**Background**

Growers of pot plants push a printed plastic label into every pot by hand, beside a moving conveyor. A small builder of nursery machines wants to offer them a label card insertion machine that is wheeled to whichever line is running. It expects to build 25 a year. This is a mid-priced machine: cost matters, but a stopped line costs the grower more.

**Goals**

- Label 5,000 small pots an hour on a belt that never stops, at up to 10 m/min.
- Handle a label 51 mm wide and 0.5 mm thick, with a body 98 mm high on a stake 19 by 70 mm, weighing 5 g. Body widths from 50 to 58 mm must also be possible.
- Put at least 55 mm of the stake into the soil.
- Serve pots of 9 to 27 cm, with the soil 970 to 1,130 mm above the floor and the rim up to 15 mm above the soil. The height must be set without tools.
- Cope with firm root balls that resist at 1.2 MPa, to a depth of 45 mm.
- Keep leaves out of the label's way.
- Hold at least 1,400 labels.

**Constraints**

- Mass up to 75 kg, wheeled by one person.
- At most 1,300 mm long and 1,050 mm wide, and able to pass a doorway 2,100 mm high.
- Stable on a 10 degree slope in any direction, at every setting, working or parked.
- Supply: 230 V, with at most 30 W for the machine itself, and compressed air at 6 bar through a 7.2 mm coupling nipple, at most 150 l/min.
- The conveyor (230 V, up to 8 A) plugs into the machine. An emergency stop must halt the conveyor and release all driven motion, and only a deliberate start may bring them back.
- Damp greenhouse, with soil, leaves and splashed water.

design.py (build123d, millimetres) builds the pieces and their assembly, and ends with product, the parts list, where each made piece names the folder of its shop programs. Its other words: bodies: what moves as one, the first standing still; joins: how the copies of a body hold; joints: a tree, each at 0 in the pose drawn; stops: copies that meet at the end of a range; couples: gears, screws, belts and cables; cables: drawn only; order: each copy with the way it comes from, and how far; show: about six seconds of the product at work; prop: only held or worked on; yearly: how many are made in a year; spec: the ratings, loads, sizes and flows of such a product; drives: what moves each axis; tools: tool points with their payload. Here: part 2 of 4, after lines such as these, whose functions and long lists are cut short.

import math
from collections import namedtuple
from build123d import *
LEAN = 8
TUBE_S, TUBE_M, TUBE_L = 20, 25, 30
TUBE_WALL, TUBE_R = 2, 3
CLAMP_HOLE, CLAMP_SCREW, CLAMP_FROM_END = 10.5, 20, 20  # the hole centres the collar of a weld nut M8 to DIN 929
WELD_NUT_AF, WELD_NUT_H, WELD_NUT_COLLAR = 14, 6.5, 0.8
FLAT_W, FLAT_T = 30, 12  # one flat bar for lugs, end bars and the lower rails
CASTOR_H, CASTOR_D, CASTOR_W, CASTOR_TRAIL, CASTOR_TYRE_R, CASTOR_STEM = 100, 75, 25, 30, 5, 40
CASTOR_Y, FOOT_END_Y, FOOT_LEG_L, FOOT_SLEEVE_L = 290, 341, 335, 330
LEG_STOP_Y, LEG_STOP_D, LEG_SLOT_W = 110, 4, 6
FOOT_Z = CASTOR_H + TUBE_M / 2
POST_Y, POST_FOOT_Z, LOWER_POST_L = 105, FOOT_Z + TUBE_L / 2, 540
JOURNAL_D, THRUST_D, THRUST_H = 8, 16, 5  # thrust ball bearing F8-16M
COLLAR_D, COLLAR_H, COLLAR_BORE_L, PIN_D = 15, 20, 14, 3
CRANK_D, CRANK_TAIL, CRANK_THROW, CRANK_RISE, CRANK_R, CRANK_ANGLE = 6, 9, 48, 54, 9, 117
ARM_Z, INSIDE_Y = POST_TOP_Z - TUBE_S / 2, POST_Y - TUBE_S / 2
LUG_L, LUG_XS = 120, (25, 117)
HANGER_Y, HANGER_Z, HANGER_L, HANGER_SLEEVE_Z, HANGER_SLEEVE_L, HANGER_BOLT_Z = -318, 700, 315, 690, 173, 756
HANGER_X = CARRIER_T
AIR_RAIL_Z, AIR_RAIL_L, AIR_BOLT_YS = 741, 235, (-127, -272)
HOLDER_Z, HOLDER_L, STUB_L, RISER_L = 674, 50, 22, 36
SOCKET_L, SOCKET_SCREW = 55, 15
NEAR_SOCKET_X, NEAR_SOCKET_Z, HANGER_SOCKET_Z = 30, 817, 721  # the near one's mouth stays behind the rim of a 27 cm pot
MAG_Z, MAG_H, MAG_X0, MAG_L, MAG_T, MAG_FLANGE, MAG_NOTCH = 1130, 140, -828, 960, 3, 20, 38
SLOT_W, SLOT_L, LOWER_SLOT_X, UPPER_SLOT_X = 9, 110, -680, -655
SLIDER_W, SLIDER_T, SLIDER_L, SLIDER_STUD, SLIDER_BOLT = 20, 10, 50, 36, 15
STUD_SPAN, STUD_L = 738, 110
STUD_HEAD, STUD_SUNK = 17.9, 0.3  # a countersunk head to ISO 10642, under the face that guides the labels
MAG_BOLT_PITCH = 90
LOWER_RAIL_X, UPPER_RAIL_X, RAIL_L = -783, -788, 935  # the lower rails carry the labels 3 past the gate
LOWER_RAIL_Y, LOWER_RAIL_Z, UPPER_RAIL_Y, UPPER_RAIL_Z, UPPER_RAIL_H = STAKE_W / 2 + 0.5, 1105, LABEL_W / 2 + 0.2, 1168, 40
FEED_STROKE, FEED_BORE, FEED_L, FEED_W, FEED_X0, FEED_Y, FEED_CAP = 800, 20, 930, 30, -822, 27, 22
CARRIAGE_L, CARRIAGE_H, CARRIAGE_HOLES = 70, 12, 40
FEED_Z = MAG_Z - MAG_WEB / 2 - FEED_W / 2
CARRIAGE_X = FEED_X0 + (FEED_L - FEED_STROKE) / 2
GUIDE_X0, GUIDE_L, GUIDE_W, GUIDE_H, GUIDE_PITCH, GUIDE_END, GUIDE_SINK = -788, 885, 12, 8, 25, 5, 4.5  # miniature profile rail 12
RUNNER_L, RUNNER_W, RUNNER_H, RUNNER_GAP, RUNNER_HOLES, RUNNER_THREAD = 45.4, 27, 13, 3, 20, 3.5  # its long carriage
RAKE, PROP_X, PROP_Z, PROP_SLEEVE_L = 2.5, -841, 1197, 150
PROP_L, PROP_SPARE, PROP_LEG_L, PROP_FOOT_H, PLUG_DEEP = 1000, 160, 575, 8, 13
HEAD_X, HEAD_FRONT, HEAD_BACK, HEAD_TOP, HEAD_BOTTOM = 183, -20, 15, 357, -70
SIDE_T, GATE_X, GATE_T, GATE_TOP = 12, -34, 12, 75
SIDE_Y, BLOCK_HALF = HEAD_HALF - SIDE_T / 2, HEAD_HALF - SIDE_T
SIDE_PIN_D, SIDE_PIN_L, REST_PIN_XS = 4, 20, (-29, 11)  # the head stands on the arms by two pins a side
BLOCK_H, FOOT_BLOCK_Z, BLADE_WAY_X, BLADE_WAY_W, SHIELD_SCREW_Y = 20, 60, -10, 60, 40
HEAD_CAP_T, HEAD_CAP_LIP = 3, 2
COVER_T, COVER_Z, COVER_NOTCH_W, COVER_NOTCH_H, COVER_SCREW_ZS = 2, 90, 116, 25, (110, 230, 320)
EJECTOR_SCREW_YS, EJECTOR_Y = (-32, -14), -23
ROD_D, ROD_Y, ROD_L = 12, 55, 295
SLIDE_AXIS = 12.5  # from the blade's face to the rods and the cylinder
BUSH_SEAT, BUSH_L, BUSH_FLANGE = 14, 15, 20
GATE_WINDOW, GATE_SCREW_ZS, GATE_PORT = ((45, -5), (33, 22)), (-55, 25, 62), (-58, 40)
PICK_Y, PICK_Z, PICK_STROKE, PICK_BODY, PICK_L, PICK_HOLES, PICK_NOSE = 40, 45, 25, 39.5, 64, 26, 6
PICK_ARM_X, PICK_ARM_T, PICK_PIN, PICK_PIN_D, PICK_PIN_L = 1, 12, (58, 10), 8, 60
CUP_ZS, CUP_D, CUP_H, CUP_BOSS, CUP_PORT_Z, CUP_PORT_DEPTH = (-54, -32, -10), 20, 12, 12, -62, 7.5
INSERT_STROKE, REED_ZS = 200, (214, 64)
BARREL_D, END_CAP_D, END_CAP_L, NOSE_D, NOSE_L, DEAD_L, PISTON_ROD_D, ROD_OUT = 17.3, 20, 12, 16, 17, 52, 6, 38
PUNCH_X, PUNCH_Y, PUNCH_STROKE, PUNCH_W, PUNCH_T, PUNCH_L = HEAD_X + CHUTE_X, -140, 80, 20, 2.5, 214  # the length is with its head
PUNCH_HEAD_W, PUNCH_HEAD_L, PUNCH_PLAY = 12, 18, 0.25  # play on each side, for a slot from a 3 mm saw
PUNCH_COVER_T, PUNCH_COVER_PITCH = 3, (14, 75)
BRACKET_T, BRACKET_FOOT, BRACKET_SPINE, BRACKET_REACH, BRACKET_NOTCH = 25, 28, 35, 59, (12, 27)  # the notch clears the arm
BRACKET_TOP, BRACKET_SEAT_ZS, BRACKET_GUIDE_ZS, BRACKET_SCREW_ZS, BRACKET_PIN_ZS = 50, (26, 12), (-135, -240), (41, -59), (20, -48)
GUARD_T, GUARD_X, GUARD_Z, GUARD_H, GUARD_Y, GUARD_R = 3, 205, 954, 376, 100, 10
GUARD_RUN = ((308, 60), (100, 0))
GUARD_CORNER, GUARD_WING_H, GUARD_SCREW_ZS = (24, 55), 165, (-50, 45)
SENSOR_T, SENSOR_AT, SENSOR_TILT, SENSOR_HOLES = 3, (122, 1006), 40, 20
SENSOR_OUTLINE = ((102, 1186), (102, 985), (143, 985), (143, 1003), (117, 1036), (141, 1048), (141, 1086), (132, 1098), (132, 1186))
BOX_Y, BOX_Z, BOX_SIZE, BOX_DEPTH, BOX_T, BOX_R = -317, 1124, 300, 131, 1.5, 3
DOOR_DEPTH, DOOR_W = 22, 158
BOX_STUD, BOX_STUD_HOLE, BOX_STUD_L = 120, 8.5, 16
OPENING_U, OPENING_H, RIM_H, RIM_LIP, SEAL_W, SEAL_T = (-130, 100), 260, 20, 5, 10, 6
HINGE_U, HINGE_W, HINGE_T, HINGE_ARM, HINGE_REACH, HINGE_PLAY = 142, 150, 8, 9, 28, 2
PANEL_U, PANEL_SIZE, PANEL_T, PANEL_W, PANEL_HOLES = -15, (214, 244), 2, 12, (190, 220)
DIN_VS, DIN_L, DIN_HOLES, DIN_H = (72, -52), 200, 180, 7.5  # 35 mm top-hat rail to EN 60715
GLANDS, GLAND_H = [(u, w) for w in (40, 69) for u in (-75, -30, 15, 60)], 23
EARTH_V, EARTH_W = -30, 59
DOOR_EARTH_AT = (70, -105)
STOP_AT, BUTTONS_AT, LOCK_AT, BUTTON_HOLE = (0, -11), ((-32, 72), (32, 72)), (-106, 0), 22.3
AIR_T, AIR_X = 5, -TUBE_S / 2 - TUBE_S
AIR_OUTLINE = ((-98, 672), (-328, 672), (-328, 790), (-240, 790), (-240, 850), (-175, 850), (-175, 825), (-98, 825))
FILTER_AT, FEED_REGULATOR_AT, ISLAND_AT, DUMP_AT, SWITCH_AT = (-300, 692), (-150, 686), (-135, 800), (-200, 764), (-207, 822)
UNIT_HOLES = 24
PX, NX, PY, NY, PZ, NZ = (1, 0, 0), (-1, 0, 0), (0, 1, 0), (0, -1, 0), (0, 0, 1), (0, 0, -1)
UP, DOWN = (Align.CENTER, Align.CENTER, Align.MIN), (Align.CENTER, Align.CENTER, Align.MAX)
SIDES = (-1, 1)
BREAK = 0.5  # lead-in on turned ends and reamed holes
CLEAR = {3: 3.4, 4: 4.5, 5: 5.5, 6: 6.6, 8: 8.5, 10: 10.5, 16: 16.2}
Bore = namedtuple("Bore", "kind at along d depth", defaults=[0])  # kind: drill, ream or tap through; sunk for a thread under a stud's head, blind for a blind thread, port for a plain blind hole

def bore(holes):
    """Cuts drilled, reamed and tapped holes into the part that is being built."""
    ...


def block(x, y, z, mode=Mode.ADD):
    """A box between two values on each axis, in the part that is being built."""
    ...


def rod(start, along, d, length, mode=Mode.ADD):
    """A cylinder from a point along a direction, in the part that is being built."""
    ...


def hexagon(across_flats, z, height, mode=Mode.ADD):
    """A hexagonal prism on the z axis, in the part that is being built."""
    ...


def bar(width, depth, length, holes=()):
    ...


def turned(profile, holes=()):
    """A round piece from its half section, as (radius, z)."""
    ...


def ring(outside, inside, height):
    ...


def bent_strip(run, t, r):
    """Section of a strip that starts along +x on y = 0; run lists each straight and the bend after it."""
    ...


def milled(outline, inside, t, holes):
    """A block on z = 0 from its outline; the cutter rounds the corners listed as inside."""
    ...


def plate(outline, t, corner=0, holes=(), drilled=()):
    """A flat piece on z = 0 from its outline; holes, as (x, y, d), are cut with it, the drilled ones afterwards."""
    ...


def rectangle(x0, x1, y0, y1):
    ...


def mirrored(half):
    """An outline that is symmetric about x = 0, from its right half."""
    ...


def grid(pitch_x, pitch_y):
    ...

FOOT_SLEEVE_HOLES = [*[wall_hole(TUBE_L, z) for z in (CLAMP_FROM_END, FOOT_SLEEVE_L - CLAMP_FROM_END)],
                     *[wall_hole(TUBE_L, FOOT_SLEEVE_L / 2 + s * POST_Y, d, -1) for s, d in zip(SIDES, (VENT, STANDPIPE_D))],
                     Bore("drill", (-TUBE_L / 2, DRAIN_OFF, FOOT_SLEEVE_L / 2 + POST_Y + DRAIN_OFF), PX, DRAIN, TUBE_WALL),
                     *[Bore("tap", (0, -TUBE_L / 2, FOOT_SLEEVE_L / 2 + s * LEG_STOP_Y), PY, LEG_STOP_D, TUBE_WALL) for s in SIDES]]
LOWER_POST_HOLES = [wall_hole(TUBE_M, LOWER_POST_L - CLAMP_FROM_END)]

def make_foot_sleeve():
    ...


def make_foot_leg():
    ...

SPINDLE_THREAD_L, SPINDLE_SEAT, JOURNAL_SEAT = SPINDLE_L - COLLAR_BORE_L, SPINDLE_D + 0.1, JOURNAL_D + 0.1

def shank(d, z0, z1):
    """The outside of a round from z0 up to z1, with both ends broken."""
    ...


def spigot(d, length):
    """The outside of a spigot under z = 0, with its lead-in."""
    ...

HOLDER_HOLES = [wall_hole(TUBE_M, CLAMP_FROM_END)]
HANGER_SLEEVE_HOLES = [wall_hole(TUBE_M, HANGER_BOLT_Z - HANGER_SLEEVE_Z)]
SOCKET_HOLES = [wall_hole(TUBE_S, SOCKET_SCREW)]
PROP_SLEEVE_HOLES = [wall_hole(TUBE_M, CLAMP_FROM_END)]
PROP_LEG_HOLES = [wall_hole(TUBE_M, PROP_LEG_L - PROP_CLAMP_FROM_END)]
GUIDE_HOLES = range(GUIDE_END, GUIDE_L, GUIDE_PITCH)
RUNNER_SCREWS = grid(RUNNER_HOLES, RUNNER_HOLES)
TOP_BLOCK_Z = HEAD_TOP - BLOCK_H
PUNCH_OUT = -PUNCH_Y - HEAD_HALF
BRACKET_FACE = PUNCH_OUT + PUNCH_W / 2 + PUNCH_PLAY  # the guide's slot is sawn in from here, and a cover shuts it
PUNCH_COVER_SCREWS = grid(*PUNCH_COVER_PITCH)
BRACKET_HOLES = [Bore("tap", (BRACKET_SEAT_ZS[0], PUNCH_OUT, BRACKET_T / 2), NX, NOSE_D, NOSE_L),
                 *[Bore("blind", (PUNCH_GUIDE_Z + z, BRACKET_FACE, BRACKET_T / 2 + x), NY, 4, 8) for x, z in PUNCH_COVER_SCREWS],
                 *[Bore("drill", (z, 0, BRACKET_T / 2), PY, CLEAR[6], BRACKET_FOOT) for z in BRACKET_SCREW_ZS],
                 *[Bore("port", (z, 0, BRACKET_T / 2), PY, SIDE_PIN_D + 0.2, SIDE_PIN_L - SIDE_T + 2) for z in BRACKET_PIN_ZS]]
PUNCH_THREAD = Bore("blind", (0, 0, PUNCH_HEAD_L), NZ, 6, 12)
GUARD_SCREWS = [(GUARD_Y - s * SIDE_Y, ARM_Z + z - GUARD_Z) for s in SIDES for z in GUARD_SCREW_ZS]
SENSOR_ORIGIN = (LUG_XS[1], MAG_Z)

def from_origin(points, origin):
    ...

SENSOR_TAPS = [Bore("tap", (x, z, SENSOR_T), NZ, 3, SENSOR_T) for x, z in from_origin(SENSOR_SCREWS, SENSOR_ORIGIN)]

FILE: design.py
AIR_UNITS = (FILTER_AT, FEED_REGULATOR_AT, ISLAND_AT, DUMP_AT, SWITCH_AT)
AIR_SCREWS = [(y + s * UNIT_HOLES / 2, z) for y, z in AIR_UNITS for s in SIDES]


def make_punch_bracket():
    """Stands on the head's side astride the arm, with the cylinder's thread and the punch's guide in line; x is up and y outward."""
    (seat, under), (guide, bottom), (notch, deep) = BRACKET_SEAT_ZS, BRACKET_GUIDE_ZS, BRACKET_NOTCH
    foot, spine, reach, face = BRACKET_FOOT, BRACKET_SPINE, BRACKET_REACH, BRACKET_FACE
    waist, heel = (-4 * notch, foot), (guide - foot, foot)
    outline = [(BRACKET_TOP, 0), (BRACKET_TOP, foot), (seat, foot), (seat, reach), (under, reach), (under, spine), (-2 * notch, spine), waist, (guide, foot), (guide, face),
               (bottom, face), (bottom, foot), heel, (guide, 0), (-notch, 0), (-notch, deep), (notch, deep), (notch, 0)]
    slot = PUNCH_T / 2 + PUNCH_PLAY
    with BuildPart() as bracket:
        add(milled(outline, [(seat, foot), (under, spine), waist, (guide, foot), heel, (-notch, deep), (notch, deep)], BRACKET_T, BRACKET_HOLES))
        block((bottom, guide), (2 * PUNCH_OUT - face, face), (BRACKET_T / 2 - slot, BRACKET_T / 2 + slot), Mode.SUBTRACT)
    return bracket.part


def make_punch():
    """As wide as the stake's cut must be, and thin, so that its push is enough for firm soil."""
    return bar(PUNCH_T, PUNCH_W, PUNCH_L - PUNCH_HEAD_L)


def make_punch_head():
    return bar(PUNCH_HEAD_W, PUNCH_HEAD_W, PUNCH_HEAD_L, [PUNCH_THREAD])


def make_punch_cover():
    half = (BRACKET_GUIDE_ZS[0] - BRACKET_GUIDE_ZS[1]) / 2
    return plate(rectangle(-BRACKET_T / 2, BRACKET_T / 2, -half, half), PUNCH_COVER_T, 1, [(x, z, CLEAR[4]) for x, z in PUNCH_COVER_SCREWS])


def make_deflector():
    """A panel behind the head, with a wing that ploughs the plant aside."""
    (panel, angle), (wing, _) = GUARD_RUN
    cut_along, cut_down = GUARD_CORNER
    turn = math.radians(angle)
    root = (panel + (GUARD_R + GUARD_T) * math.sin(turn), 0, (GUARD_R + GUARD_T) * (1 - math.cos(turn)))
    with BuildPart() as deflector:
        extrude(Plane.XZ * bent_strip(GUARD_RUN, GUARD_T, GUARD_R), GUARD_H, dir=PY)
        with BuildSketch():
            Polygon((panel - cut_along, GUARD_H), (panel, GUARD_H - cut_down), (panel + wing, GUARD_H - cut_down), (panel + wing, GUARD_H), align=None)
        extrude(amount=2 * wing, both=True, mode=Mode.SUBTRACT)
        with BuildSketch(Plane(root, x_dir=(math.cos(turn), 0, math.sin(turn)), z_dir=(-math.sin(turn), 0, math.cos(turn)))):
            Polygon((0, GUARD_H - cut_down), (wing, GUARD_WING_H), (wing, GUARD_H), (0, GUARD_H), align=None)
        extrude(amount=2 * GUARD_T, both=True, mode=Mode.SUBTRACT)
        bore([Bore("drill", (x, y, 0), PZ, CLEAR[6], GUARD_T) for x, y in GUARD_SCREWS])
    return deflector.part


def make_sensor_bracket():
    return plate(from_origin(SENSOR_OUTLINE, SENSOR_ORIGIN), SENSOR_T, 3, [(0, s * MAG_BOLT_PITCH / 2, CLEAR[6]) for s in SIDES], SENSOR_TAPS)


def make_air_plate():
    holes = [*[(y, z, CLEAR[4]) for y, z in from_origin(AIR_SCREWS, DUMP_AT)], *[(y, z, CLEAR[6]) for y, z in from_origin([(y, AIR_RAIL_Z) for y in AIR_BOLT_YS], DUMP_AT)]]
    return plate(from_origin(AIR_OUTLINE, DUMP_AT), AIR_T, 4, holes)


# Control box

STANDOFFS = [(PANEL_U + u, v) for u, v in grid(*PANEL_HOLES)]
DIN_SCREWS = [(PANEL_U + s * DIN_HOLES / 2, v) for v in DIN_VS for s in SIDES]
BOX_HOLES = [*[Bore("drill", (u, -BOX_SIZE / 2, w), PY, CLEAR[16], BOX_T) for u, w in GLANDS],
             Bore("drill", (BOX_SIZE / 2, EARTH_V, EARTH_W), NX, CLEAR[6], BOX_T)]
LOCK_D, LOCK_FLATS = 19, 16
HINGE_PIN_D, FRAME_W = 4, BOX_DEPTH + BOX_T
RIM_U, OPENING_W = sum(OPENING_U) / 2, OPENING_U[1] - OPENING_U[0]
DOOR_HOLES = [Bore("drill", (-HINGE_U, s * BOX_SIZE / 2, DOOR_W - HINGE_W), (0, -s, 0), HINGE_PIN_D + 0.2, BOX_T) for s in SIDES]
DOOR_STUD = (-DOOR_EARTH_AT[0], DOOR_EARTH_AT[1])


def hinge_lug():
    """Cranked, so that the door's rim swings past it."""
    half, root, leg = HINGE_ARM / 2, FRAME_W - HINGE_W, HINGE_ARM + 1 - HINGE_REACH
    with BuildSketch() as lug:
        Polygon((0, half), (-HINGE_REACH, half), (-HINGE_REACH, root), (leg, root), (leg, -half), (0, -half), align=None)
        Circle(half)
        Circle(HINGE_PIN_D / 2, mode=Mode.SUBTRACT)
    return lug.sketch


def make_box():
    """With the flanged collar that sinks into the door's seal, two hinge lugs, four studs at the back and four posts for the back plate."""
    with BuildPart() as box:
        with BuildSketch():
            RectangleRounded(BOX_SIZE, BOX_SIZE, BOX_R)
        extrude(amount=FRAME_W)
        with BuildSketch(Plane.XY.offset(FRAME_W)), Locations((RIM_U, 0)):
            RectangleRounded(OPENING_W + 2 * BOX_T, OPENING_H + 2 * BOX_T, BOX_R + BOX_T)
        extrude(amount=RIM_H)
        with BuildSketch(Plane.XY.offset(FRAME_W + RIM_H)), Locations((RIM_U, 0)):
            RectangleRounded(OPENING_W + 2 * RIM_LIP, OPENING_H + 2 * RIM_LIP, BOX_R + RIM_LIP)
        extrude(amount=-BOX_T)
        with BuildSketch(Plane.XY.offset(BOX_T)):
            RectangleRounded(BOX_SIZE - 2 * BOX_T, BOX_SIZE - 2 * BOX_T, BOX_R - BOX_T)
        extrude(amount=BOX_DEPTH - BOX_T, mode=Mode.SUBTRACT)
        with BuildSketch(Plane.XY.offset(BOX_DEPTH)), Locations((RIM_U, 0)):
            RectangleRounded(OPENING_W, OPENING_H, BOX_R)
        extrude(amount=BOX_T + RIM_H, mode=Mode.SUBTRACT)
        for v in (BOX_T + HINGE_PLAY + HINGE_T - BOX_SIZE / 2, BOX_SIZE / 2 - BOX_T):
            extrude(Plane((HINGE_U, v, HINGE_W), x_dir=PX, z_dir=NY) * hinge_lug(), HINGE_T, dir=NY)
        for u, v in grid(2 * BOX_STUD, 2 * BOX_STUD):
            rod((u, v, 0), NZ, 6, BOX_STUD_L)
        for u, v in STANDOFFS:
            rod((u, v, BOX_T), PZ, 8, PANEL_W - BOX_T)
            rod((u, v, PANEL_W), NZ, 5, 7.5, Mode.SUBTRACT)
        bore(BOX_HOLES)
    return box.part


def door_openings():
    """Seen from inside the door: three 22 mm buttons, and the lock's hole with two flats."""
    with BuildSketch() as openings:
        with Locations((-LOCK_AT[0], LOCK_AT[1])):
            Circle(LOCK_D / 2 + 0.15)
            Rectangle(2 * LOCK_D, LOCK_FLATS + 0.3, mode=Mode.INTERSECT)
        with Locations(*[(-u, v) for u, v in (STOP_AT, *BUTTONS_AT)]):
            Circle(BUTTON_HOLE / 2)
    return openings.sketch


def make_door():
    with BuildPart() as door:
        Box(BOX_SIZE, BOX_SIZE, DOOR_DEPTH, align=UP)
        fillet(door.edges().filter_by_position(Axis.Z, 0, DOOR_DEPTH - 1), BOX_R)
        offset(amount=-BOX_T, openings=door.faces().sort_by(Axis.Z)[-1])
        rod((*DOOR_STUD, BOX_T), PZ, 6, BOX_STUD_L)
        extrude(door_openings(), BOX_T, dir=PZ, mode=Mode.SUBTRACT)
        bore(DOOR_HOLES)
    return door.part


def make_back_plate():
    half_u, half_v = PANEL_SIZE[0] / 2, PANEL_SIZE[1] / 2
    holes = [*[(u, v, CLEAR[6]) for u, v in STANDOFFS], *[(u, v, CLEAR[4]) for u, v in DIN_SCREWS]]
    return plate(rectangle(PANEL_U - half_u, PANEL_U + half_u, -half_v, half_v), PANEL_T, 4, holes)


# Standard fasteners

SOCKET_HEAD = {3: (5.5, 2.5), 4: (7, 3), 5: (8.5, 4), 6: (10, 5)}  # ISO 4762: head, key
BUTTON_HEAD = {3: (5.7, 1.65, 2), 4: (7.6, 2.2, 2.5), 5: (9.5, 2.75, 3), 6: (10.5, 3.3, 4)}  # ISO 7380: head, height, key
NUT_SIZE = {4: (7, 3.2, 2.2), 6: (10, 5.2, 3), 8: (13, 6.8, 4), 10: (16, 8.4, 5), 16: (24, 14.8, 8)}  # across flats, ISO 4032 and ISO 4035 heights
WASHER = {5: (10, 5.3, 1), 6: (12, 6.4, 1.6)}  # ISO 7089: outside, bore, thickness


def make_socket_screw(d, length):
    head, key = SOCKET_HEAD[d]
    with BuildPart() as screw:
        Cylinder(head / 2, d, align=UP)
        chamfer(screw.edges().sort_by(Axis.Z)[-1], d / 10)
        Cylinder(d / 2, length, align=DOWN)
        hexagon(key, 0.45 * d, d, Mode.SUBTRACT)
    return screw.part


def make_button_screw(d, length):
    head, height, key = BUTTON_HEAD[d]
    with BuildPart() as screw:
        with BuildSketch(Plane.XZ):
            with BuildLine():
                Polyline((0.2 * head, height), (0, height), (0, -length), (d / 2, -length), (d / 2, 0), (head / 2, 0), (head / 2, 0.15 * height))
                RadiusArc((0.2 * head, height), (head / 2, 0.15 * height), 0.6 * head)
            make_face()
        revolve(axis=Axis.Z)
        hexagon(key, 0.4 * height, height, Mode.SUBTRACT)
    return screw.part


def make_m8_bolt(length):
    with BuildPart() as bolt:
        hexagon(NUT_SIZE[8][0], 0, 5.3)
        Cylinder(4, length, align=DOWN)
    return bolt.part


def make_set_screw():
    with BuildPart() as screw:
        Cylinder(2.5, 8, align=DOWN)
        hexagon(2.5, -2.3, 2.3, Mode.SUBTRACT)
    return screw.part


def hex_nut(d, across_flats, height):
    with BuildPart() as nut:
        hexagon(across_flats, 0, height)
        Cylinder(d / 2, height, align=UP, mode=Mode.SUBTRACT)
    return nut.part


def make_nut(d):
    return hex_nut(d, *NUT_SIZE[d][:2])


def make_thin_nut(d):
    return hex_nut(d, NUT_SIZE[d][0], NUT_SIZE[d][2])


def make_lock_nut(d):
    """ISO 7040, with its nylon ring."""
    across_flats, height, _ = NUT_SIZE[d]
    with BuildPart() as nut:
        hexagon(across_flats, 0, height)
        Cylinder(0.47 * across_flats, height + 0.3 * d, align=UP)
        Cylinder(d / 2, 2 * height, align=UP, mode=Mode.SUBTRACT)
    return nut.part


def make_washer(d):
    return ring(*WASHER[d])


def make_weld_nut():
    with BuildPart() as nut:
        hexagon(WELD_NUT_AF, 0, WELD_NUT_H)
        Cylinder(CLAMP_HOLE / 2 - 0.05, WELD_NUT_COLLAR, align=DOWN)
        Cylinder(4, 2 * WELD_NUT_H, mode=Mode.SUBTRACT)
    return nut.part


def wings():
    """The head of an M8 wing nut or wing screw."""
    boss, nose, deep, span, high, thick = 16, 12.5, 10, 39, 20, 3.6
    lobe = 0.165 * span
    with BuildPart() as head:
        Cone(boss / 2, nose / 2, deep, align=UP)
        for side in SIDES:
            with BuildSketch(Plane.XZ):
                Polygon((side * nose / 3, 0.2 * deep), (side * (span / 2 - lobe / 2), high - 1.8 * lobe), (side * (span / 2 - 1.8 * lobe), high - lobe / 2), (side * nose / 3, 0.9 * deep), align=None)
            extrude(amount=thick / 2, both=True)
            rod((side * (span / 2 - lobe), -thick / 2, high - lobe), PY, 2 * lobe, thick)
    return head.part


def make_wing_screw():
    with BuildPart() as screw:
        add(wings())
        Cylinder(4, CLAMP_SCREW, align=DOWN)
    return screw.part


def make_wing_nut():
    with BuildPart() as nut:
        add(wings())
        Cylinder(4, 50, mode=Mode.SUBTRACT)
    return nut.part


def make_pin(d, length):
    return turned([(0, 0), *shank(d, 0, length), (0, length)])


def make_threaded_stud():
    with BuildPart() as stud:
        add(turned([(0, -STUD_L), *spigot(8, STUD_L)[:2], (4, 4 - STUD_HEAD / 2), (STUD_HEAD / 2, 0), (0, 0)]))
        hexagon(5, -3, 3, Mode.SUBTRACT)
    return stud.part


def make_spring_pin(length, d=PIN_D):
    with BuildPart() as pin:
        Cylinder(d / 2, length)
        Cylinder(0.3 * d, length, mode=Mode.SUBTRACT)
        block((-0.2, 0.2), (0, d), (-length, length), Mode.SUBTRACT)
    return pin.part


def make_hinge_pin():
    return turned([(0, -10), *spigot(HINGE_PIN_D, 10), (3.5, 0), (3.5, 0.8), (2, 2.2), (0, 2.4)])


def make_bush(shaft, length, flange):
    """Flanged polymer bush; the flange lies on z = 0."""
    inside, outside = shaft / 2 + 0.04, shaft / 2 + 1.02
    return turned([(inside, 1), (inside, 1 - length), (outside, 1 - length), (outside, 0), (flange / 2, 0), (flange / 2, 1)])


def make_thrust_bearing():
    return ring(THRUST_D, JOURNAL_SEAT, THRUST_H)


def guide_section(play=0):
    """The profile rail's section, with a ball track in each flank."""
    flank, track = GUIDE_W / 2 + play, GUIDE_W / 2 - 1 + play
    with BuildSketch(Plane.YZ) as section:
        Polygon(*mirrored([(flank, 0), (flank, 3.6), (track, 4.6), (track, 5.4), (flank, 6.4), (flank, GUIDE_H + play)]), align=None)
    return section.sketch


def make_guide_rail():
    with BuildPart() as rail:
        extrude(guide_section(), GUIDE_L, dir=PX)
        with Locations(*[(x, 0, GUIDE_H) for x in GUIDE_HOLES]):
            CounterBoreHole(1.75, 3, GUIDE_SINK)
    return rail.part


def make_guide_carriage():
    with BuildPart() as carriage:
        block((-RUNNER_L / 2, RUNNER_L / 2), (-RUNNER_W / 2, RUNNER_W / 2), (RUNNER_GAP, RUNNER_H))
        extrude(guide_section(0.05), RUNNER_L, both=True, mode=Mode.SUBTRACT)
        for x, y in RUNNER_SCREWS:
            rod((x, y, RUNNER_H), NZ, 3, RUNNER_THREAD, Mode.SUBTRACT)
    return carriage.part


def make_tube_plug(head):
    inside = TUBE_M - 2 * TUBE_WALL + 0.08  # over its barbed ribs
    with BuildPart() as plug:
        with BuildSketch():
            RectangleRounded(TUBE_M, TUBE_M, TUBE_R)
        extrude(amount=head)
        with BuildSketch():
            RectangleRounded(inside, inside, 1.5)
            Rectangle(inside - 3.2, inside - 3.2, mode=Mode.SUBTRACT)
        extrude(amount=-PLUG_DEEP)
    return plug.part


# Castors

CASTOR_HEAD, CASTOR_CUP, CASTOR_SHEET, CASTOR_KING, CASTOR_HUB, CASTOR_AXLE_D = 44, 5, 2.5, 14, 29, 8
CASTOR_AXLE = (CASTOR_TRAIL, 0, CASTOR_D / 2 - CASTOR_H)


def make_castor_head():
    under = -CASTOR_CUP - CASTOR_SHEET - 0.4
    return turned([(0, under - 2), (CASTOR_KING / 2 + 2.5, under - 2), (CASTOR_KING / 2 + 2.5, under), (CASTOR_KING / 2, under), (CASTOR_KING / 2, -CASTOR_CUP),
                   (CASTOR_HEAD / 2, -CASTOR_CUP), (CASTOR_HEAD / 2, -2), (CASTOR_HEAD / 2 - 2, 0), (5, 0), (5, CASTOR_STEM - 1), (4, CASTOR_STEM), (0, CASTOR_STEM)])


def make_castor_fork():
    top, wide = -CASTOR_CUP - 0.2, CASTOR_HUB + 2 * CASTOR_SHEET
    x, _, z = CASTOR_AXLE
    with BuildPart() as fork:
        with BuildSketch(Plane.XY.offset(top)):
            Circle(CASTOR_HEAD / 2)
            Rectangle(CASTOR_HEAD * 0.7, wide)
            Circle(CASTOR_KING / 2 + 0.1, mode=Mode.SUBTRACT)
        extrude(amount=-CASTOR_SHEET)
        for side in SIDES:
            with BuildSketch(Plane.XZ.offset(side * (wide - CASTOR_SHEET) / 2)):
                Polygon((-15, top), (-12, top - 25), (x - 7, z - 7), (x + 10, z), (x, top - 12), (15, top), align=None)
                with Locations((x, z)):
                    Circle(10.5)
            extrude(amount=CASTOR_SHEET / 2, both=True)
            rod((x, side * wide / 2, z), (0, side, 0), 13, 3)
        rod((x, -wide / 2, z), PY, CASTOR_AXLE_D, wide)
        with BuildSketch(Plane.XZ):  # brake pedal
            Polygon((x - 12, top - 12), (x + 18, top - 12), (x + 48, top - 22), (x + 48, top - 25), (x + 18, top - 15), (x - 12, top - 15), align=None)
        extrude(amount=CASTOR_HUB / 2, both=True)
    return fork.part


def make_castor_wheel():
    with BuildPart() as wheel:
        with Locations(Location(CASTOR_AXLE, (90, 0, 0))):
            Cylinder(CASTOR_D / 2, CASTOR_W)
            fillet(wheel.edges().filter_by(GeomType.CIRCLE), CASTOR_TYRE_R)
            Cylinder(CASTOR_D * 0.37, CASTOR_W, mode=Mode.SUBTRACT)
            Cylinder(CASTOR_D * 0.37, CASTOR_W / 2)
            Cylinder(CASTOR_AXLE_D * 1.15, CASTOR_HUB - 0.4)
            Cylinder(CASTOR_AXLE_D / 2 + 0.1, CASTOR_HUB, mode=Mode.SUBTRACT)
    return wheel.part


# Air cylinders and fittings

HOSE_D, THIN_HOSE_D, PORT_L = 6, 4, 9
ELBOW_H, ELBOW_REACH = 12, 19
FLOAT_L, FLOAT_STUD, BAND_T = 24, 10, 1


def cylinder_ports(stroke):
    """How far behind the nose's shoulder a round cylinder has its two ports."""
    return END_CAP_L / 2, DEAD_L + stroke - END_CAP_L / 2


def make_round_cylinder(stroke):
    """The nose's shoulder lies on z = 0, the rod points down and the ports face +x."""
    top = DEAD_L + stroke
    with BuildPart() as body:
        with Locations((0, 0, 0), (0, 0, top - END_CAP_L)):
            Cylinder(END_CAP_D / 2, END_CAP_L, align=UP)
        chamfer(body.edges().filter_by(GeomType.CIRCLE), 0.5)
        Cylinder(BARREL_D / 2, top, align=UP)
        Cylinder(NOSE_D / 2, NOSE_L, align=DOWN)
        rod((0, 0, top), PZ, NOSE_D, 16)
        for side in SIDES:
            block((-9, 9), (side * 6, side * 9), (top + 2, top + 16), Mode.SUBTRACT)
        rod((0, -9, top + 8), PY, 6, 18, Mode.SUBTRACT)
        rod((0, 0, END_CAP_L), PZ, 16, top - 2 * END_CAP_L, Mode.SUBTRACT)
        rod((0, 0, -NOSE_L), PZ, PISTON_ROD_D + 0.1, NOSE_L + END_CAP_L, Mode.SUBTRACT)
        for z in cylinder_ports(stroke):
            rod((END_CAP_D / 2, 0, z), NX, 5, 5, Mode.SUBTRACT)
    return body.part


def make_piston_rod(stroke):
    under, top, r = END_CAP_L + stroke, DEAD_L + stroke - END_CAP_L, PISTON_ROD_D / 2
    return turned([(0, -ROD_OUT), (r - BREAK, -ROD_OUT), (r, BREAK - ROD_OUT), (r, under), (7.95, under), (7.95, top), (0, top)])


def make_floating_joint():
    return turned([(0, -FLOAT_STUD), (3, -FLOAT_STUD), (3, 0), (7.25, 0), (7.25, 12), (5, 13), (5, FLOAT_L), (3, FLOAT_L), (3, FLOAT_L - 11), (0, FLOAT_L - 11)])


def make_pick_cylinder():
    """The front face lies on z = 0, the rod points to +z and the ports face +y."""
    half, cap = PICK_BODY / 2, 12
    with BuildPart() as body:
        for z, side, height in ((0, PICK_BODY, cap), (-cap, PICK_BODY - 0.6, PICK_L - 2 * cap), (cap - PICK_L, PICK_BODY, cap)):
            with BuildSketch(Plane.XY.offset(z)):
                RectangleRounded(side, side, 4)
            extrude(amount=-height)
        for side in SIDES:  # grooves for switches
            block((side * (half - 4.5), side * half), (-2.6, 2.6), (cap - PICK_L, -cap), Mode.SUBTRACT)
        for x, y in grid(PICK_HOLES, PICK_HOLES):
            rod((x, y, 0), NZ, 4.2, PICK_L, Mode.SUBTRACT)
            rod((x, y, 0), NZ, 5, 10, Mode.SUBTRACT)
            rod((x, y, -PICK_L), PZ, 8, 4, Mode.SUBTRACT)
        for z in (-cap / 2, cap / 2 - PICK_L):
            rod((0, half, z), NY, 5, 4.5, Mode.SUBTRACT)
        rod((0, 0, -PICK_L), PZ, 9, 2, Mode.SUBTRACT)
        rod((0, 0, 0), NZ, 10.1, cap, Mode.SUBTRACT)
        rod((0, 0, -cap), NZ, 25, PICK_STROKE + 15, Mode.SUBTRACT)
    return body.part


def make_pick_rod():
    """Drawn right out."""
    tip = PICK_NOSE + PICK_STROKE
    return turned([(0, -27), (12.45, -27), (12.45, -12), (5, -12), (5, tip), (3, tip), (3, tip - 12), (0, tip - 12)])


def make_feed_cylinder():
    """Rodless: along x from its outer end, with a slot on top for the carriage's yoke."""
    half, dead = FEED_W / 2, (FEED_L - FEED_STROKE - CARRIAGE_L) / 2
    with BuildPart() as body:
        block((0, FEED_L), (-half, half), (-half, half))
        chamfer(body.edges().filter_by(Axis.X), 1.5)
        rod((dead, 0, 1), PX, FEED_BORE, FEED_L - 2 * dead, Mode.SUBTRACT)
        block((dead, FEED_L - dead), (-2.05, 2.05), (0, half), Mode.SUBTRACT)
        block((FEED_CAP, FEED_L - FEED_CAP), (-half, 4.5 - half), (-8.6, -3.4), Mode.SUBTRACT)  # groove for switches
        rod((FEED_CAP / 2, 0, half), NZ, 5, 10, Mode.SUBTRACT)
        for x in (FEED_CAP / 2, -FEED_X0, FEED_L - FEED_CAP / 2):  # two ports, and between them a slot nut in its profile
            rod((x, 0, -half), PZ, 5, 5.5, Mode.SUBTRACT)
    return body.part

def make_feed_carriage():
    ends, top = (-CARRIAGE_L / 2, CARRIAGE_L / 2), FEED_W / 2 + CARRIAGE_H
    with BuildPart() as carriage:
        rod((ends[0], 0, 1), PX, FEED_BORE - 0.1, CARRIAGE_L)
        block(ends, (-2, 2), (1, top))
        block(ends, (-11, 11), (FEED_W / 2 + 0.1, top))
        for side in SIDES:
            rod((side * CARRIAGE_HOLES / 2, 0, top), NZ, 5, 11, Mode.SUBTRACT)
    return carriage.part


def make_elbow(hose):
    """Push-in elbow on an M5 stud; the hose goes in from +x."""
    body = hose + 6
    with BuildPart() as elbow:
        hexagon(8, 0, 4)
        Cylinder(2.5, 4, align=DOWN)
        rod((0, 0, 4), PZ, body - 1, ELBOW_H + body / 2 - 3)
        rod((0, 0, ELBOW_H), PX, body, ELBOW_REACH - 2.5)
        rod((0, 0, ELBOW_H), PX, body - 2, ELBOW_REACH)
        rod((ELBOW_REACH, 0, ELBOW_H), NX, hose + 0.2, 14, Mode.SUBTRACT)
        rod((0, 0, -4), PZ, 2.5, ELBOW_H + 5.5, Mode.SUBTRACT)
        rod((0, 0, ELBOW_H), PX, 2, ELBOW_REACH, Mode.SUBTRACT)
    return elbow.part


def make_cup_fitting():
    with BuildPart() as fitting:
        hexagon(8, -3, 3)
        rod((0, 0, 0), PZ, 5, 4.5)
        rod((0, 0, 0), NZ, 4.5, 7)
        Cylinder(1.1, 20, mode=Mode.SUBTRACT)
    return fitting.part


def make_suction_cup():
    return turned([(2.25, -3), (4.25, -3), (4.25, -7), (CUP_D / 2, 0.6 - CUP_H), (CUP_D / 2, -CUP_H), (CUP_D / 2 - 1, -CUP_H), (2.25, 2.2 - CUP_H)])


REED_LEAD = (BARREL_D / 2 + 10, 0, 12)


def make_switch_band():
    return ring(BARREL_D + 2 * BAND_T, BARREL_D, 8)


def make_reed_switch():
    """The buckle of its band, with the switch on top; the lead leaves along +x."""
    with BuildPart() as switch:
        block((BARREL_D / 2 + BAND_T, BARREL_D / 2 + 9), (-5, 5), (0, 8))
        block((BARREL_D / 2 + 0.1, REED_LEAD[0]), (-6, 6), (8, 22))
        chamfer(switch.edges().filter_by(Axis.Z).group_by(Axis.X)[-1], 1)
    return switch.part


def make_groove_switch():
    with BuildPart() as switch:
        block((0, 4.5), (-2.6, 2.6), (-12, 12))
    return switch.part


# Air units: each stands on z = 0, with y up and two M4 threads in its back

VALVE_PITCH = 18
VALVE_US = [(n - 1.5) * VALVE_PITCH for n in range(4)]  # feed, pick, punch, insertion
ISLAND_OUTLETS = [((u, 23, w), PY) for u in VALVE_US for w in (14, 36)]
ISLAND_AIR = [((u, v, 57), along) for u, v, along in ((6, 19, PX), (-8, 26, PY), (-24, -20, NY), (-26, 26, PY), (6, -10, PX), (-8, -20, NY))]  # supply, ejector, regulator, switch, exhaust, low pressure
DUMP_PORTS = [((0, -20, 40), NY), ((8, 20, 55), PY)]
FILTER_W, FILTER_BODY, FEED_REGULATOR_BODY = 29, 42, 36
FILTER_PORTS = [((-FILTER_BODY / 2, 0, FILTER_W), NX)]
FEED_REGULATOR_PORTS = [((s * FEED_REGULATOR_BODY / 2, 0, FILTER_W), (s, 0, 0)) for s in SIDES]
SWITCH_PORT = ((26, -12, 12), PX)
EJECTOR_PORTS = [((12, v, 12), PX) for v in (-13, -27)]
GAUGE_THREAD = 9.73  # G1/8


def push_in(ports, hose=HOSE_D):
    """Built-in hose connections, on the part that is being built."""
    for start, along in ports:
        rod(start, along, hose + 6, PORT_L - 2)
        rod(start, along, hose + 4, PORT_L)
        rod(start, along, hose + 0.2, PORT_L, Mode.SUBTRACT)


def back_threads():
    for side in SIDES:
        rod((side * UNIT_HOLES / 2, 0, 0), PZ, 4, 7, Mode.SUBTRACT)


def regulator(size, knob, height, ports):
    """Body with a gauge port in front, and its fluted knob on top."""
    half = size / 2
    with BuildPart() as body:
        block((-half, half), (-half, half), (FILTER_W - half, FILTER_W + half))
        chamfer(body.edges().filter_by(Axis.Y), 3)
        block((-17, 17), (-8, 8), (0, FILTER_W))
        rod((0, half, FILTER_W), PY, knob - 6, 8)
        with BuildSketch(Plane((0, half + 8, FILTER_W), z_dir=PY)):
            Circle(knob / 2)
            with PolarLocations(knob / 2 + 0.8, 10):
                Circle(2, mode=Mode.SUBTRACT)
        extrude(amount=height - 8)
        rod((0, 0, FILTER_W + half), NZ, GAUGE_THREAD, 11, Mode.SUBTRACT)
        push_in(ports)
        back_threads()
    return body.part


def make_filter_regulator():
    with BuildPart() as body:
        add(regulator(FILTER_BODY, 38, 52, FILTER_PORTS))
        rod((FILTER_BODY / 2, 0, FILTER_W), NX, 13.16, 10, Mode.SUBTRACT)  # inlet, G1/4
        rod((0, -FILTER_BODY / 2, FILTER_W), PY, 33, 6, Mode.SUBTRACT)
        rod((0, -FILTER_BODY / 2, FILTER_W), PY, 8, 12, Mode.SUBTRACT)
    return body.part


def make_filter_bowl():
    return turned([(4, -92), (10, -92), (16, -82), (17, 0), (16.5, 0), (16.5, 6), (14.5, 6), (13.5, -81), (8.5, -87), (4, -87)])


def make_filter_element():
    return turned([(0, -34), (11, -34), (11, -31), (7, -30), (7, -8), (12, -7), (12, 6), (4, 6), (4, 12), (0, 12)])


def make_filter_drain():
    return turned([(0, -106), (9, -106), (9, -98), (6, -97), (6, -92), (4, -92), (4, -87), (0, -87)])


def make_inlet_nipple():
    """G1/4 elbow with a 7.2 mm coupling nipple; the thread points to -z, the nipple to -y."""
    with BuildPart() as nipple:
        Cylinder(13.16 / 2, 9, align=DOWN)
        hexagon(17, 0, 5)
        rod((0, 0, 5), PZ, 16, 17)
        for d, length in ((14, 30), (12, 38), (9.5, 44), (10, 52)):
            rod((0, 0, 14), NY, d, length)
        rod((0, 0, -9), PZ, 8, 27, Mode.SUBTRACT)
        rod((0, 0, 14), NY, 7.2, 52, Mode.SUBTRACT)
    return nipple.part


def make_feed_regulator():
    return regulator(FEED_REGULATOR_BODY, 28, 34, FEED_REGULATOR_PORTS)


def make_gauge_case():
    with BuildPart() as case:
        rod((0, 0, 0), NZ, GAUGE_THREAD, 8)
        hexagon(14, 0, 8)
        rod((0, 0, 8), PZ, 39, 26)
        rod((0, 0, 34), NZ, 35, 4, Mode.SUBTRACT)
        rod((0, 0, 30), PZ, 4, 3)
        with Locations(Location((0, 0, 32.5), (0, 0, 225))):  # pointer
            Box(14, 1.2, 1, align=(Align.MIN, Align.CENTER, Align.CENTER))
    return case.part


def make_gauge_dial():
    with BuildPart() as dial:
        add(ring(35, 4, 1))
        with Locations((0, 0, 1)), PolarLocations(14.5, 11, -45, 270, endpoint=True):
            Box(4, 0.7, 0.6, mode=Mode.SUBTRACT)
    return dial.part


def make_valve_island():
    with BuildPart() as island:
        block((-36, 36), (-23, 23), (0, 50))
        chamfer(island.edges(), 1)
        block((-35, 6), (-20, 26), (50, 64))  # supply gallery
        for u in (-VALVE_PITCH, 0, VALVE_PITCH):  # seams between its four valves
            block((u - 0.4, u + 0.4), (22, 23), (0, 50), Mode.SUBTRACT)
        push_in(ISLAND_OUTLETS + ISLAND_AIR)
        back_threads()
    return island.part


def make_island_coils():
    with BuildPart() as coils:
        block((-35, 35), (-28, -23), (20, 50))
        for u in VALVE_US:
            block((u - 7.5, u + 7.5), (-52, -28), (20, 50))
    return coils.part


def make_dump_valve():
    with BuildPart() as valve:
        block((-20, 20), (-20, 20), (0, 62))
        chamfer(valve.edges(), 1.5)
        for d, length in ((13, 20), (8, 44)):  # silencer
            rod((0, 0, 62), PZ, d, length)
        push_in(DUMP_PORTS)
        back_threads()
    return valve.part


def make_dump_coil():
    with BuildPart() as coil:
        block((20, 62), (-30, 6), (26, 66))
        chamfer(coil.edges(), 2)
        rod((41, 6, 46), PY, 13, 10)
    return coil.part


def make_pressure_switch():
    with BuildPart() as switch:
        block((-26, 26), (-26, 26), (0, 24))
        fillet(switch.edges().filter_by(Axis.Z), 4)
        rod((0, 0, 24), PZ, 38, 4)
        rod((0, 0, 28), NZ, 28, 2, Mode.SUBTRACT)
        rod((0, 0, 24), PZ, 14, 9)
        push_in([SWITCH_PORT])
        back_threads()
    return switch.part


def make_ejector():
    """Vacuum ejector with its solenoid underneath; its two screws lie on y = 0."""
    with BuildPart() as ejector:
        block((-15, 15), (-6, 6), (0, 10))
        block((-12, 12), (-34, -6), (0, 24))
        block((-46, 8), (-58, -34), (0, 26))
        chamfer(ejector.edges().filter_by(Axis.Z).group_by(Axis.Y)[0], 1.5)
        push_in(EJECTOR_PORTS[:1])
        push_in(EJECTOR_PORTS[1:], THIN_HOSE_D)
        for y in EJECTOR_SCREW_YS:
            rod((y - EJECTOR_Y, 0, 0), PZ, CLEAR[4], 10, Mode.SUBTRACT)
    return ejector.part


def make_ejector_plug():
    with BuildPart() as plug:
        block((-44, -24), (-54, -36), (26, 36))
        chamfer(plug.edges().group_by(Axis.Z)[-1], 1)
    return plug.part


# Electrical parts

MODULE_DEPTH = 62
MODULES = {"Safety relay": (-82, 0, 23, 4), "Power supply": (-34, 0, 54, 4), "Breaker": (17, 0, 36, 2), "Conveyor relay": (56, 0, 36, 6),
           "Controller": (-60, 1, 72, 12), "Terminals": (2, 1, 45, 9), "Mains terminals": (57, 1, 35, 7)}  # middle along u, rail, width, terminals in a row
MODULE_HALF, ENTRY_W, ENTRY_L = 45, 38, 6


def make_din_rail():
    with BuildPart() as rail:
        with BuildSketch(Plane.YZ):
            Polygon(*mirrored([(13.5, 0), (13.5, DIN_H - 1), (17.5, DIN_H - 1), (17.5, DIN_H), (12.5, DIN_H), (12.5, 1)]), align=None)
        extrude(amount=DIN_L / 2, both=True)
        for side in SIDES:
            rod((side * DIN_HOLES / 2, 0, 0), PZ, CLEAR[4], 1, Mode.SUBTRACT)
    return rail.part


def make_module(name):
    """A case that clips over the rail's lips, with a row of screw terminals above and below."""
    width, poles = MODULES[name][2:]
    across = (-width / 2, width / 2)
    with BuildPart() as module:
        block(across, (-MODULE_HALF, MODULE_HALF), (DIN_H - 3, 48))
        block(across, (-22.5, 22.5), (48, MODULE_DEPTH))
        block(across, (-14, 14), (0, DIN_H), Mode.SUBTRACT)
        block(across, (-17.5, 17.5), (DIN_H - 1, DIN_H), Mode.SUBTRACT)
        with Locations((0, 0, 48)), GridLocations(width / poles, 72, poles, 2):
            Cylinder(2, 8, mode=Mode.SUBTRACT)
        with Locations((0, 0, ENTRY_W)), GridLocations(width / poles, 2 * MODULE_HALF, poles, 2):
            Box(4, 2 * ENTRY_L, 5, mode=Mode.SUBTRACT)
    return module.part


def make_button_bezel():
    return turned([(0, -13), (11, -13), (11, 0), (14.75, 0), (14.75, 9.5), (13.5, 11), (11.25, 11), (11.25, 5), (0, 5)])


def make_button_cap():
    return turned([(0, 5), (11.2, 5), (11.2, 11), (9, 12), (0, 12)])


def make_mushroom():
    with BuildPart() as head:
        rod((0, 0, 20), PZ, 40, 15)
        fillet(head.edges().group_by(Axis.Z)[-1], 8)
        rod((0, 0, 5), PZ, 22.4, 16)
    return head.part


def make_stop_plate():
    return ring(60, BUTTON_HOLE, 1)


def make_legend_plate():
    with BuildPart() as legend:
        with BuildSketch():
            Circle(14.5)
            with Locations((0, 14)):
                Rectangle(12, 12)
            with Locations((0, 26)):
                RectangleRounded(54, 15, 1.5)
            Circle(BUTTON_HOLE / 2, mode=Mode.SUBTRACT)
        extrude(amount=1)
    return legend.part


def make_contact_block():
    """Fixing ring and contacts; the door's inner face lies on z = 0."""
    with BuildPart() as contacts:
        rod((0, 0, 0), NZ, 29, 12)
        block((-15, 15), (-15, 15), (-18, -12))
        block((-10, 10), (-19, 19), (-45, -18))
        rod((0, 0, 0), NZ, 22, 12, Mode.SUBTRACT)
        with Locations((0, 0, -45)), GridLocations(10, 28, 2, 2):
            Cylinder(3, 5, mode=Mode.SUBTRACT)
    return contacts.part


LOCK_GRIP, LOCK_CAM = DOOR_W - BOX_DEPTH, 30


def make_lock_body():
    with BuildPart() as body:
        with BuildSketch():
            SlotOverall(74, 32, rotation=90)
        extrude(amount=14)
        fillet(body.edges().group_by(Axis.Z)[-1], 6)
        with BuildSketch():
            Circle(LOCK_D / 2)
            Rectangle(LOCK_D, LOCK_FLATS, mode=Mode.INTERSECT)
        extrude(amount=0.2 - LOCK_GRIP)
        rod((0, 0, 14), NZ, 10.1, 50, Mode.SUBTRACT)
        rod((0, 0, 14), NZ, 16, 9, Mode.SUBTRACT)
    return body.part


def make_lock_spindle():
    with BuildPart() as spindle:
        rod((0, 0, -LOCK_GRIP), PZ, 10, LOCK_GRIP + 6)
        rod((0, 0, 5), PZ, 13, 3)
        block((-1.5, 1.5), (-6, 6), (8, 13))
    return spindle.part


def make_lock_cam():
    """A tongue whose bevelled edges draw the door onto its seal."""
    with BuildPart() as cam:
        with BuildSketch(Plane.YZ.offset(8)):
            Polygon(*mirrored([(2.5, 0), (10, -3), (10, -4)]), align=None)
        extrude(amount=-LOCK_CAM - 8)
        hexagon(8, -7, 3)
    return cam.part


def make_door_seal():
    """Foam strip inside the door, at its free thickness; the rim squeezes it by a third."""
    width, height = OPENING_W + RIM_LIP, OPENING_H + RIM_LIP
    with BuildPart() as seal:
        with BuildSketch():
            RectangleRounded(width + SEAL_W, height + SEAL_W, 8)
            Rectangle(width - SEAL_W, height - SEAL_W, mode=Mode.SUBTRACT)
        extrude(amount=SEAL_T)
    return seal.part


def make_lock_washer():
    with BuildPart() as washer:
        add(ring(11, 6.4, 0.7))
        with PolarLocations(5.5, 10):
            Box(2.4, 0.8, 2, mode=Mode.SUBTRACT)
    return washer.part


def make_ring_terminal():
    """Its barrel takes the wire from +x."""
    with BuildPart() as terminal:
        Cylinder(6, 0.8, align=UP)
        block((0, 18), (-2, 2), (0, 0.8))
        rod((9, 0, 2.4), PX, 4.8, 9)
        rod((9, 0, 2.4), PX, 3.2, 9, Mode.SUBTRACT)
        Cylinder(3.2, 4, mode=Mode.SUBTRACT)
    return terminal.part


def make_gland():
    with BuildPart() as gland:
        rod((0, 0, 0), NZ, 16, 8)
        hexagon(19, 0, 5.5)
        hexagon(19, 8, 8)
        rod((0, 0, 0), PZ, 17, GLAND_H)
        fillet(gland.edges().group_by(Axis.Z)[-1], 3)
        Cylinder(5, 50, mode=Mode.SUBTRACT)
    return gland.part


def make_photocell():
    """Its lens looks along +x."""
    with BuildPart() as cell:
        block((-6, 14), (-16, 16), (0, 12))
        chamfer(cell.edges().filter_by(Axis.Z), 1)
        for side in SIDES:
            rod((14, side * 6, 6), NX, 8, 0.6, Mode.SUBTRACT)
            rod((0, side * SENSOR_HOLES / 2, 0), PZ, CLEAR[3], 12, Mode.SUBTRACT)
    return cell.part


def make_cable_tie(bundle):
    with BuildPart() as tie:
        Cylinder(bundle / 2 + 1, 3.6)
        block((bundle / 2, bundle / 2 + 5), (-3, 3), (-3, 3))
        Cylinder(bundle / 2, 8, mode=Mode.SUBTRACT)
    return tie.part


def make_mains_plug():
    """CEE 7/7, hanging from its lead at z = 0."""
    return turned([(4.5, 0), (11, 0), (15, -12), (18, -70), (21, -74), (21, -78), (18.4, -78), (18.4, -96), (0, -96), (0, -15), (4.5, -15)])


def make_plug_pin():
    return turned([(0, 0), (2.4, 0), (2.4, -17.5), (1.2, -19), (0, -19)])


def make_coupler():
    with BuildPart() as coupler:
        add(turned([(4, 0), (9, 0), (16, -14), (21, -44), (21, -78), (19, -78), (19, -61), (0, -61), (0, -15), (4, -15)]))
        for side in SIDES:
            rod((side * 9.5, 0, -61), PZ, 5, 20, Mode.SUBTRACT)
        rod((0, 0, -78), NZ, 42, 3)  # its lid, shut, and the lid's hinge
        block((-25, -19.5), (-6, 6), (-81, -70))
    return coupler.part


def make_signal_plug():
    with BuildPart() as plug:
        block((-11, 11), (-14, 14), (-72, -14))
        fillet(plug.edges().filter_by(Axis.Z), 4)
        rod((0, 0, 0), NZ, 18, 16)
        rod((0, 0, 0), NZ, 6.5, 14, Mode.SUBTRACT)
        block((-8, 8), (-11, 11), (-72, -64), Mode.SUBTRACT)
    return plug.part


# Where the pieces stand

TILT = Rot(0, -LEAN, 0)
TREAD_LIFT = (CASTOR_W / 2 - CASTOR_TYRE_R) * math.sin(math.radians(LEAN)) + CASTOR_TYRE_R * (1 - math.cos(math.radians(LEAN)))
MACHINE = Pos(0, 0, TREAD_LIFT) * TILT
HEAD = MACHINE * Pos(HEAD_X, 0, ARM_Z)
BOX = MACHINE * Location(Plane((-TUBE_S / 2, BOX_Y, BOX_Z), x_dir=NY, z_dir=NX))
PROP = MACHINE * Pos(PROP_X, 0, PROP_Z) * Rot(0, -RAKE, 0)
PROP_SLANT = math.radians(LEAN + RAKE)
PROP_DROP = (PROP.position.Z - TUBE_M / 2 * math.sin(PROP_SLANT)) / math.cos(PROP_SLANT)  # sleeve's top to the floor
LEG_Z = PROP_FOOT_H - PROP_DROP


def at(origin, z=PZ, x=None, frame=MACHINE):
    """The place of a piece whose z and x axes point these ways in a frame."""
    return frame * Location(Plane(origin, x_dir=x or (PY if z[0] else PX), z_dir=z))


def head(origin, z=PZ, x=None):
    return at(origin, z, x, HEAD)


def box(origin, z=PZ, x=None):
    return at(origin, z, x, BOX)


def air(middle):
    return at((AIR_X - AIR_T, *middle), NX, NY)


def point(local, frame=MACHINE):
    return list((frame * Pos(*local)).position)


def way(local, frame=MACHINE):
    return list(Vector(point(local, frame)) - frame.position)


def hanging(top):
    """What hangs from its lead hangs plumb."""
    return Pos(*point(top))


def seat(tube, hole):
    """The outside of a tube at one of its holes."""
    return at(hole.at, tuple(-v for v in hole.along), PY, tube)


def tightened(on):
    """A clamp screw whose tip bites on the inner tube."""
    return on * Pos(0, 0, CLAMP_SCREW - (TUBE_M - TUBE_S) / 2 - 0.02)


def elbow_mouth(elbow):
    return elbow * Pos(ELBOW_REACH, 0, ELBOW_H) * Rot(0, 90, 0)


foot_sleeve = at((0, -FOOT_SLEEVE_L / 2, FOOT_Z), PY, NZ)
castors = [at((0, s * CASTOR_Y, CASTOR_H), PZ, PY) for s in SIDES]
lower_posts = [at((0, s * POST_Y, POST_FOOT_Z), PZ, NX) for s in SIDES]
CRANK = MACHINE * Pos(0, POST_Y, 0) * Rot(0, 0, CRANK_ANGLE)
prop_sleeve = at((0, 0, -PROP_SLEEVE_L), PZ, NX, PROP)
prop_leg = at((0, 0, LEG_Z), PZ, NY, PROP)
holder_sleeve = at((0, POST_Y, HOLDER_Z))
hanger_sleeve = at((HANGER_X, HANGER_Y, HANGER_SLEEVE_Z), PZ, NY)
RISER_Y, RISER_Z = POST_Y + TUBE_M / 2 + STUB_L + TUBE_S / 2, HOLDER_Z + HOLDER_L - RISER_L
sockets = [at((TUBE_S / 2 - SOCKET_L, RISER_Y, RISER_Z + RISER_L + TUBE_S / 2), PX, PZ),
           at((NEAR_SOCKET_X, -POST_Y - TUBE_S, NEAR_SOCKET_Z), NX, PZ),
           at((HANGER_X - SOCKET_L / 2 - 6, HANGER_Y - (TUBE_M + TUBE_S) / 2, HANGER_SOCKET_Z), PX, NZ)]
wing_seats = [*[seat(post, LOWER_POST_HOLES[0]) for post in lower_posts], seat(prop_sleeve, PROP_SLEEVE_HOLES[0]), seat(prop_leg, PROP_LEG_HOLES[0]),
              seat(sockets[0], SOCKET_HOLES[0]), seat(sockets[2], SOCKET_HOLES[0]) * Rot(0, 0, 90)]
bolt_seats = [*[seat(foot_sleeve, hole) for hole in FOOT_SLEEVE_HOLES[:2]], seat(holder_sleeve, HOLDER_HOLES[0]), seat(hanger_sleeve, HANGER_SLEEVE_HOLES[0]),
              seat(sockets[1], SOCKET_HOLES[0])]
RAIL_PAIRS = ((LOWER_RAIL_X, LOWER_RAIL_Y, LOWER_RAIL_Z, LOWER_SLOT_X), (UPPER_RAIL_X, UPPER_RAIL_Y, UPPER_RAIL_Z, UPPER_SLOT_X))
rails = [at((x, s * (y + FLAT_T / 2), z), PX, (0, -s, 0)) for x, y, z, _ in RAIL_PAIRS for s in SIDES]
studs = [(s, slot + k * STUD_SPAN, y, z) for s in SIDES for _, y, z, slot in RAIL_PAIRS for k in (0, 1)]
sliders = [at((x, s * (INSIDE_Y + SLIDER_T / 2), z - SLIDER_STUD), PZ, (0, s, 0)) for s, x, _, z in studs]
mag_bolts = [(s, x, MAG_Z + k * MAG_BOLT_PITCH / 2) for s in SIDES for x in LUG_XS for k in SIDES]
feed_elbows = [at((FEED_X0 + x, FEED_Y, FEED_Z - FEED_W / 2), NZ, NY) for x in (FEED_CAP / 2, FEED_L - FEED_CAP / 2)]
feed_switch = at((CARRIAGE_X + FEED_STROKE - 75, FEED_Y - FEED_W / 2, FEED_Z - 6), PX)  # warns that the labels run out
insert_cylinder = head((0, 0, HEAD_TOP + HEAD_CAP_T))
punch_cylinder = at((PUNCH_X, PUNCH_Y, ARM_Z + BRACKET_SEAT_ZS[0]), PZ, NY)
pick_cylinder = head((GATE_X - GATE_T, PICK_Y, PICK_Z), PX, PY)
pick_switch = pick_cylinder * Pos(-PICK_BODY / 2, 0, -24)
insert_elbows = [at((END_CAP_D / 2, 0, z), PX, out, insert_cylinder) for z, out in zip(cylinder_ports(INSERT_STROKE), (PZ, NZ))]
punch_elbows = [at((END_CAP_D / 2, 0, z), PX, NY, punch_cylinder) for z in cylinder_ports(PUNCH_STROKE)]
pick_elbows = [at((0, PICK_BODY / 2, z), PY, NX, pick_cylinder) for z in (-6, 6 - PICK_L)]
cups = [head((PICK_ARM_X, 0, z), PX) for z in CUP_ZS]
vacuum_elbows = [head((PICK_ARM_X + CUP_PORT_DEPTH, 0, CUP_PORT_Z), NZ, NY), head((GATE_X, *GATE_PORT), PX, NZ), head((GATE_X - GATE_T, *GATE_PORT), NX, NY)]
reeds = [*[insert_cylinder * Pos(0, 0, z) * Rot(0, 0, -65) for z in REED_ZS], punch_cylinder * Pos(0, 0, PUNCH_STROKE + 12) * Rot(0, 0, -90)]
ejector = head((HEAD_FRONT - COVER_T, EJECTOR_Y, TOP_BLOCK_Z + BLOCK_H / 2), NX, NY)
BLADE_X = -SLIDE_AXIS
PUNCH_TOP_Z = ARM_Z + BRACKET_SEAT_ZS[0] - ROD_OUT + FLOAT_STUD - FLOAT_L
photocell = at((SENSOR_AT[0], -INSIDE_Y - FLAT_T - SENSOR_T, SENSOR_AT[1]), NY) * Rot(0, 0, -SENSOR_TILT)
gauges = [air(FILTER_AT) * Pos(0, 0, FILTER_W + FILTER_BODY / 2), air(FEED_REGULATOR_AT) * Pos(0, 0, FILTER_W + FEED_REGULATOR_BODY / 2)]
bowl = at((0, -FILTER_BODY / 2, FILTER_W), PY, frame=air(FILTER_AT))
buttons = [box((*middle, DOOR_W)) for middle in (STOP_AT, *BUTTONS_AT)]
lock = box((*LOCK_AT, DOOR_W))
modules = {name: box((u, DIN_VS[rail], PANEL_W + PANEL_T)) for name, (u, rail, *_) in MODULES.items()}
door_stud = box((*DOOR_EARTH_AT, DOOR_W - BOX_T), NZ, NX)
earth_seats = [box((BOX_SIZE / 2 - BOX_T, EARTH_V, EARTH_W), NX, PY), door_stud]  # bare of paint
box_studs = [box((u, v, 0), NZ) for u, v in grid(2 * BOX_STUD, 2 * BOX_STUD)]
deflector_seats = [head((GUARD_X + GUARD_T - HEAD_X, s * SIDE_Y, z), PX) for s in SIDES for z in GUARD_SCREW_ZS]
glands = [box((u, -BOX_SIZE / 2, w), NY) for u, w in GLANDS]
MAINS_PLUG_AT, COUPLER_AT, SIGNAL_PLUG_AT = (217, -265, 1061), (-269, -341, 728), (-270, -303, 753)
BUNDLE = [(22, -268, 955), (21, -286, 1120), (24, -295, 1275), (48, -312, 1335), (73, -328, 1390), (104, -318, 1443), (134, -274, 1479), (147, -215, 1500), (144, -150, 1511)]
ACROSS_HEAD = [(132, -60, 1526), (129, 10, 1537), (140, 85, 1548), (158, 128, 1573)]
RISER = [(-52, -142, 1000), (-54, -146, 1190), (-30, -156, 1272), (18, -156, 1303)]  # between the magazine and the box
UNDER_MAGAZINE = [(-104, -88, 1038), (-260, -86, 1052), (-490, -86, 1053), (-755, -84, 1052), (-800, -55, 1034)]
OVER_BOX = [(26, -352, 990), (30, -318, 1170), (12, -298, 1270), (-60, -294, 1289), (-160, -318, 1282), (-211, -334, 1228), (-248, -340, 1088), (-253, -331, 940), (-254, -324, 830)]


def around(points, n):
    """Square to a run of hoses, at one of its points."""
    before, here, after = [Vector(p) for p in points[n - 1:n + 2]]
    return MACHINE * Location(Plane(here, z_dir=(here - before).normalized() + (after - here).normalized()))


if __name__ == "__main__":
    weld_nut, wing_screw, clamp_bolt, nut_m6 = make_weld_nut(), make_wing_screw(), make_m8_bolt(CLAMP_SCREW), make_lock_nut(6)
    elbow, bush = make_elbow(HOSE_D), make_bush(ROD_D, BUSH_L, BUSH_FLANGE)
    m4_short, m4, m5, m6 = make_button_screw(4, 8), make_button_screw(4, 10), make_socket_screw(5, 20), make_socket_screw(6, 25)
    m5_button, side_pin = make_button_screw(5, 20), make_spring_pin(SIDE_PIN_L, SIDE_PIN_D)

    def each(places, piece):
        return [place * piece for place in places]

    assembly = Compound(children=[
        foot_sleeve * make_foot_sleeve(),  # Foot sleeve-1
        *each([at((0, s * FOOT_END_Y, FOOT_Z), (0, -s, 0), (0, 0, -s)) for s in SIDES], make_foot_leg()),  # Foot leg
        *each([at((TUBE_L / 2, s * LEG_STOP_Y, FOOT_Z), PX) for s in SIDES], make_button_screw(LEG_STOP_D, 6)),  # Leg stop screw, thread lock
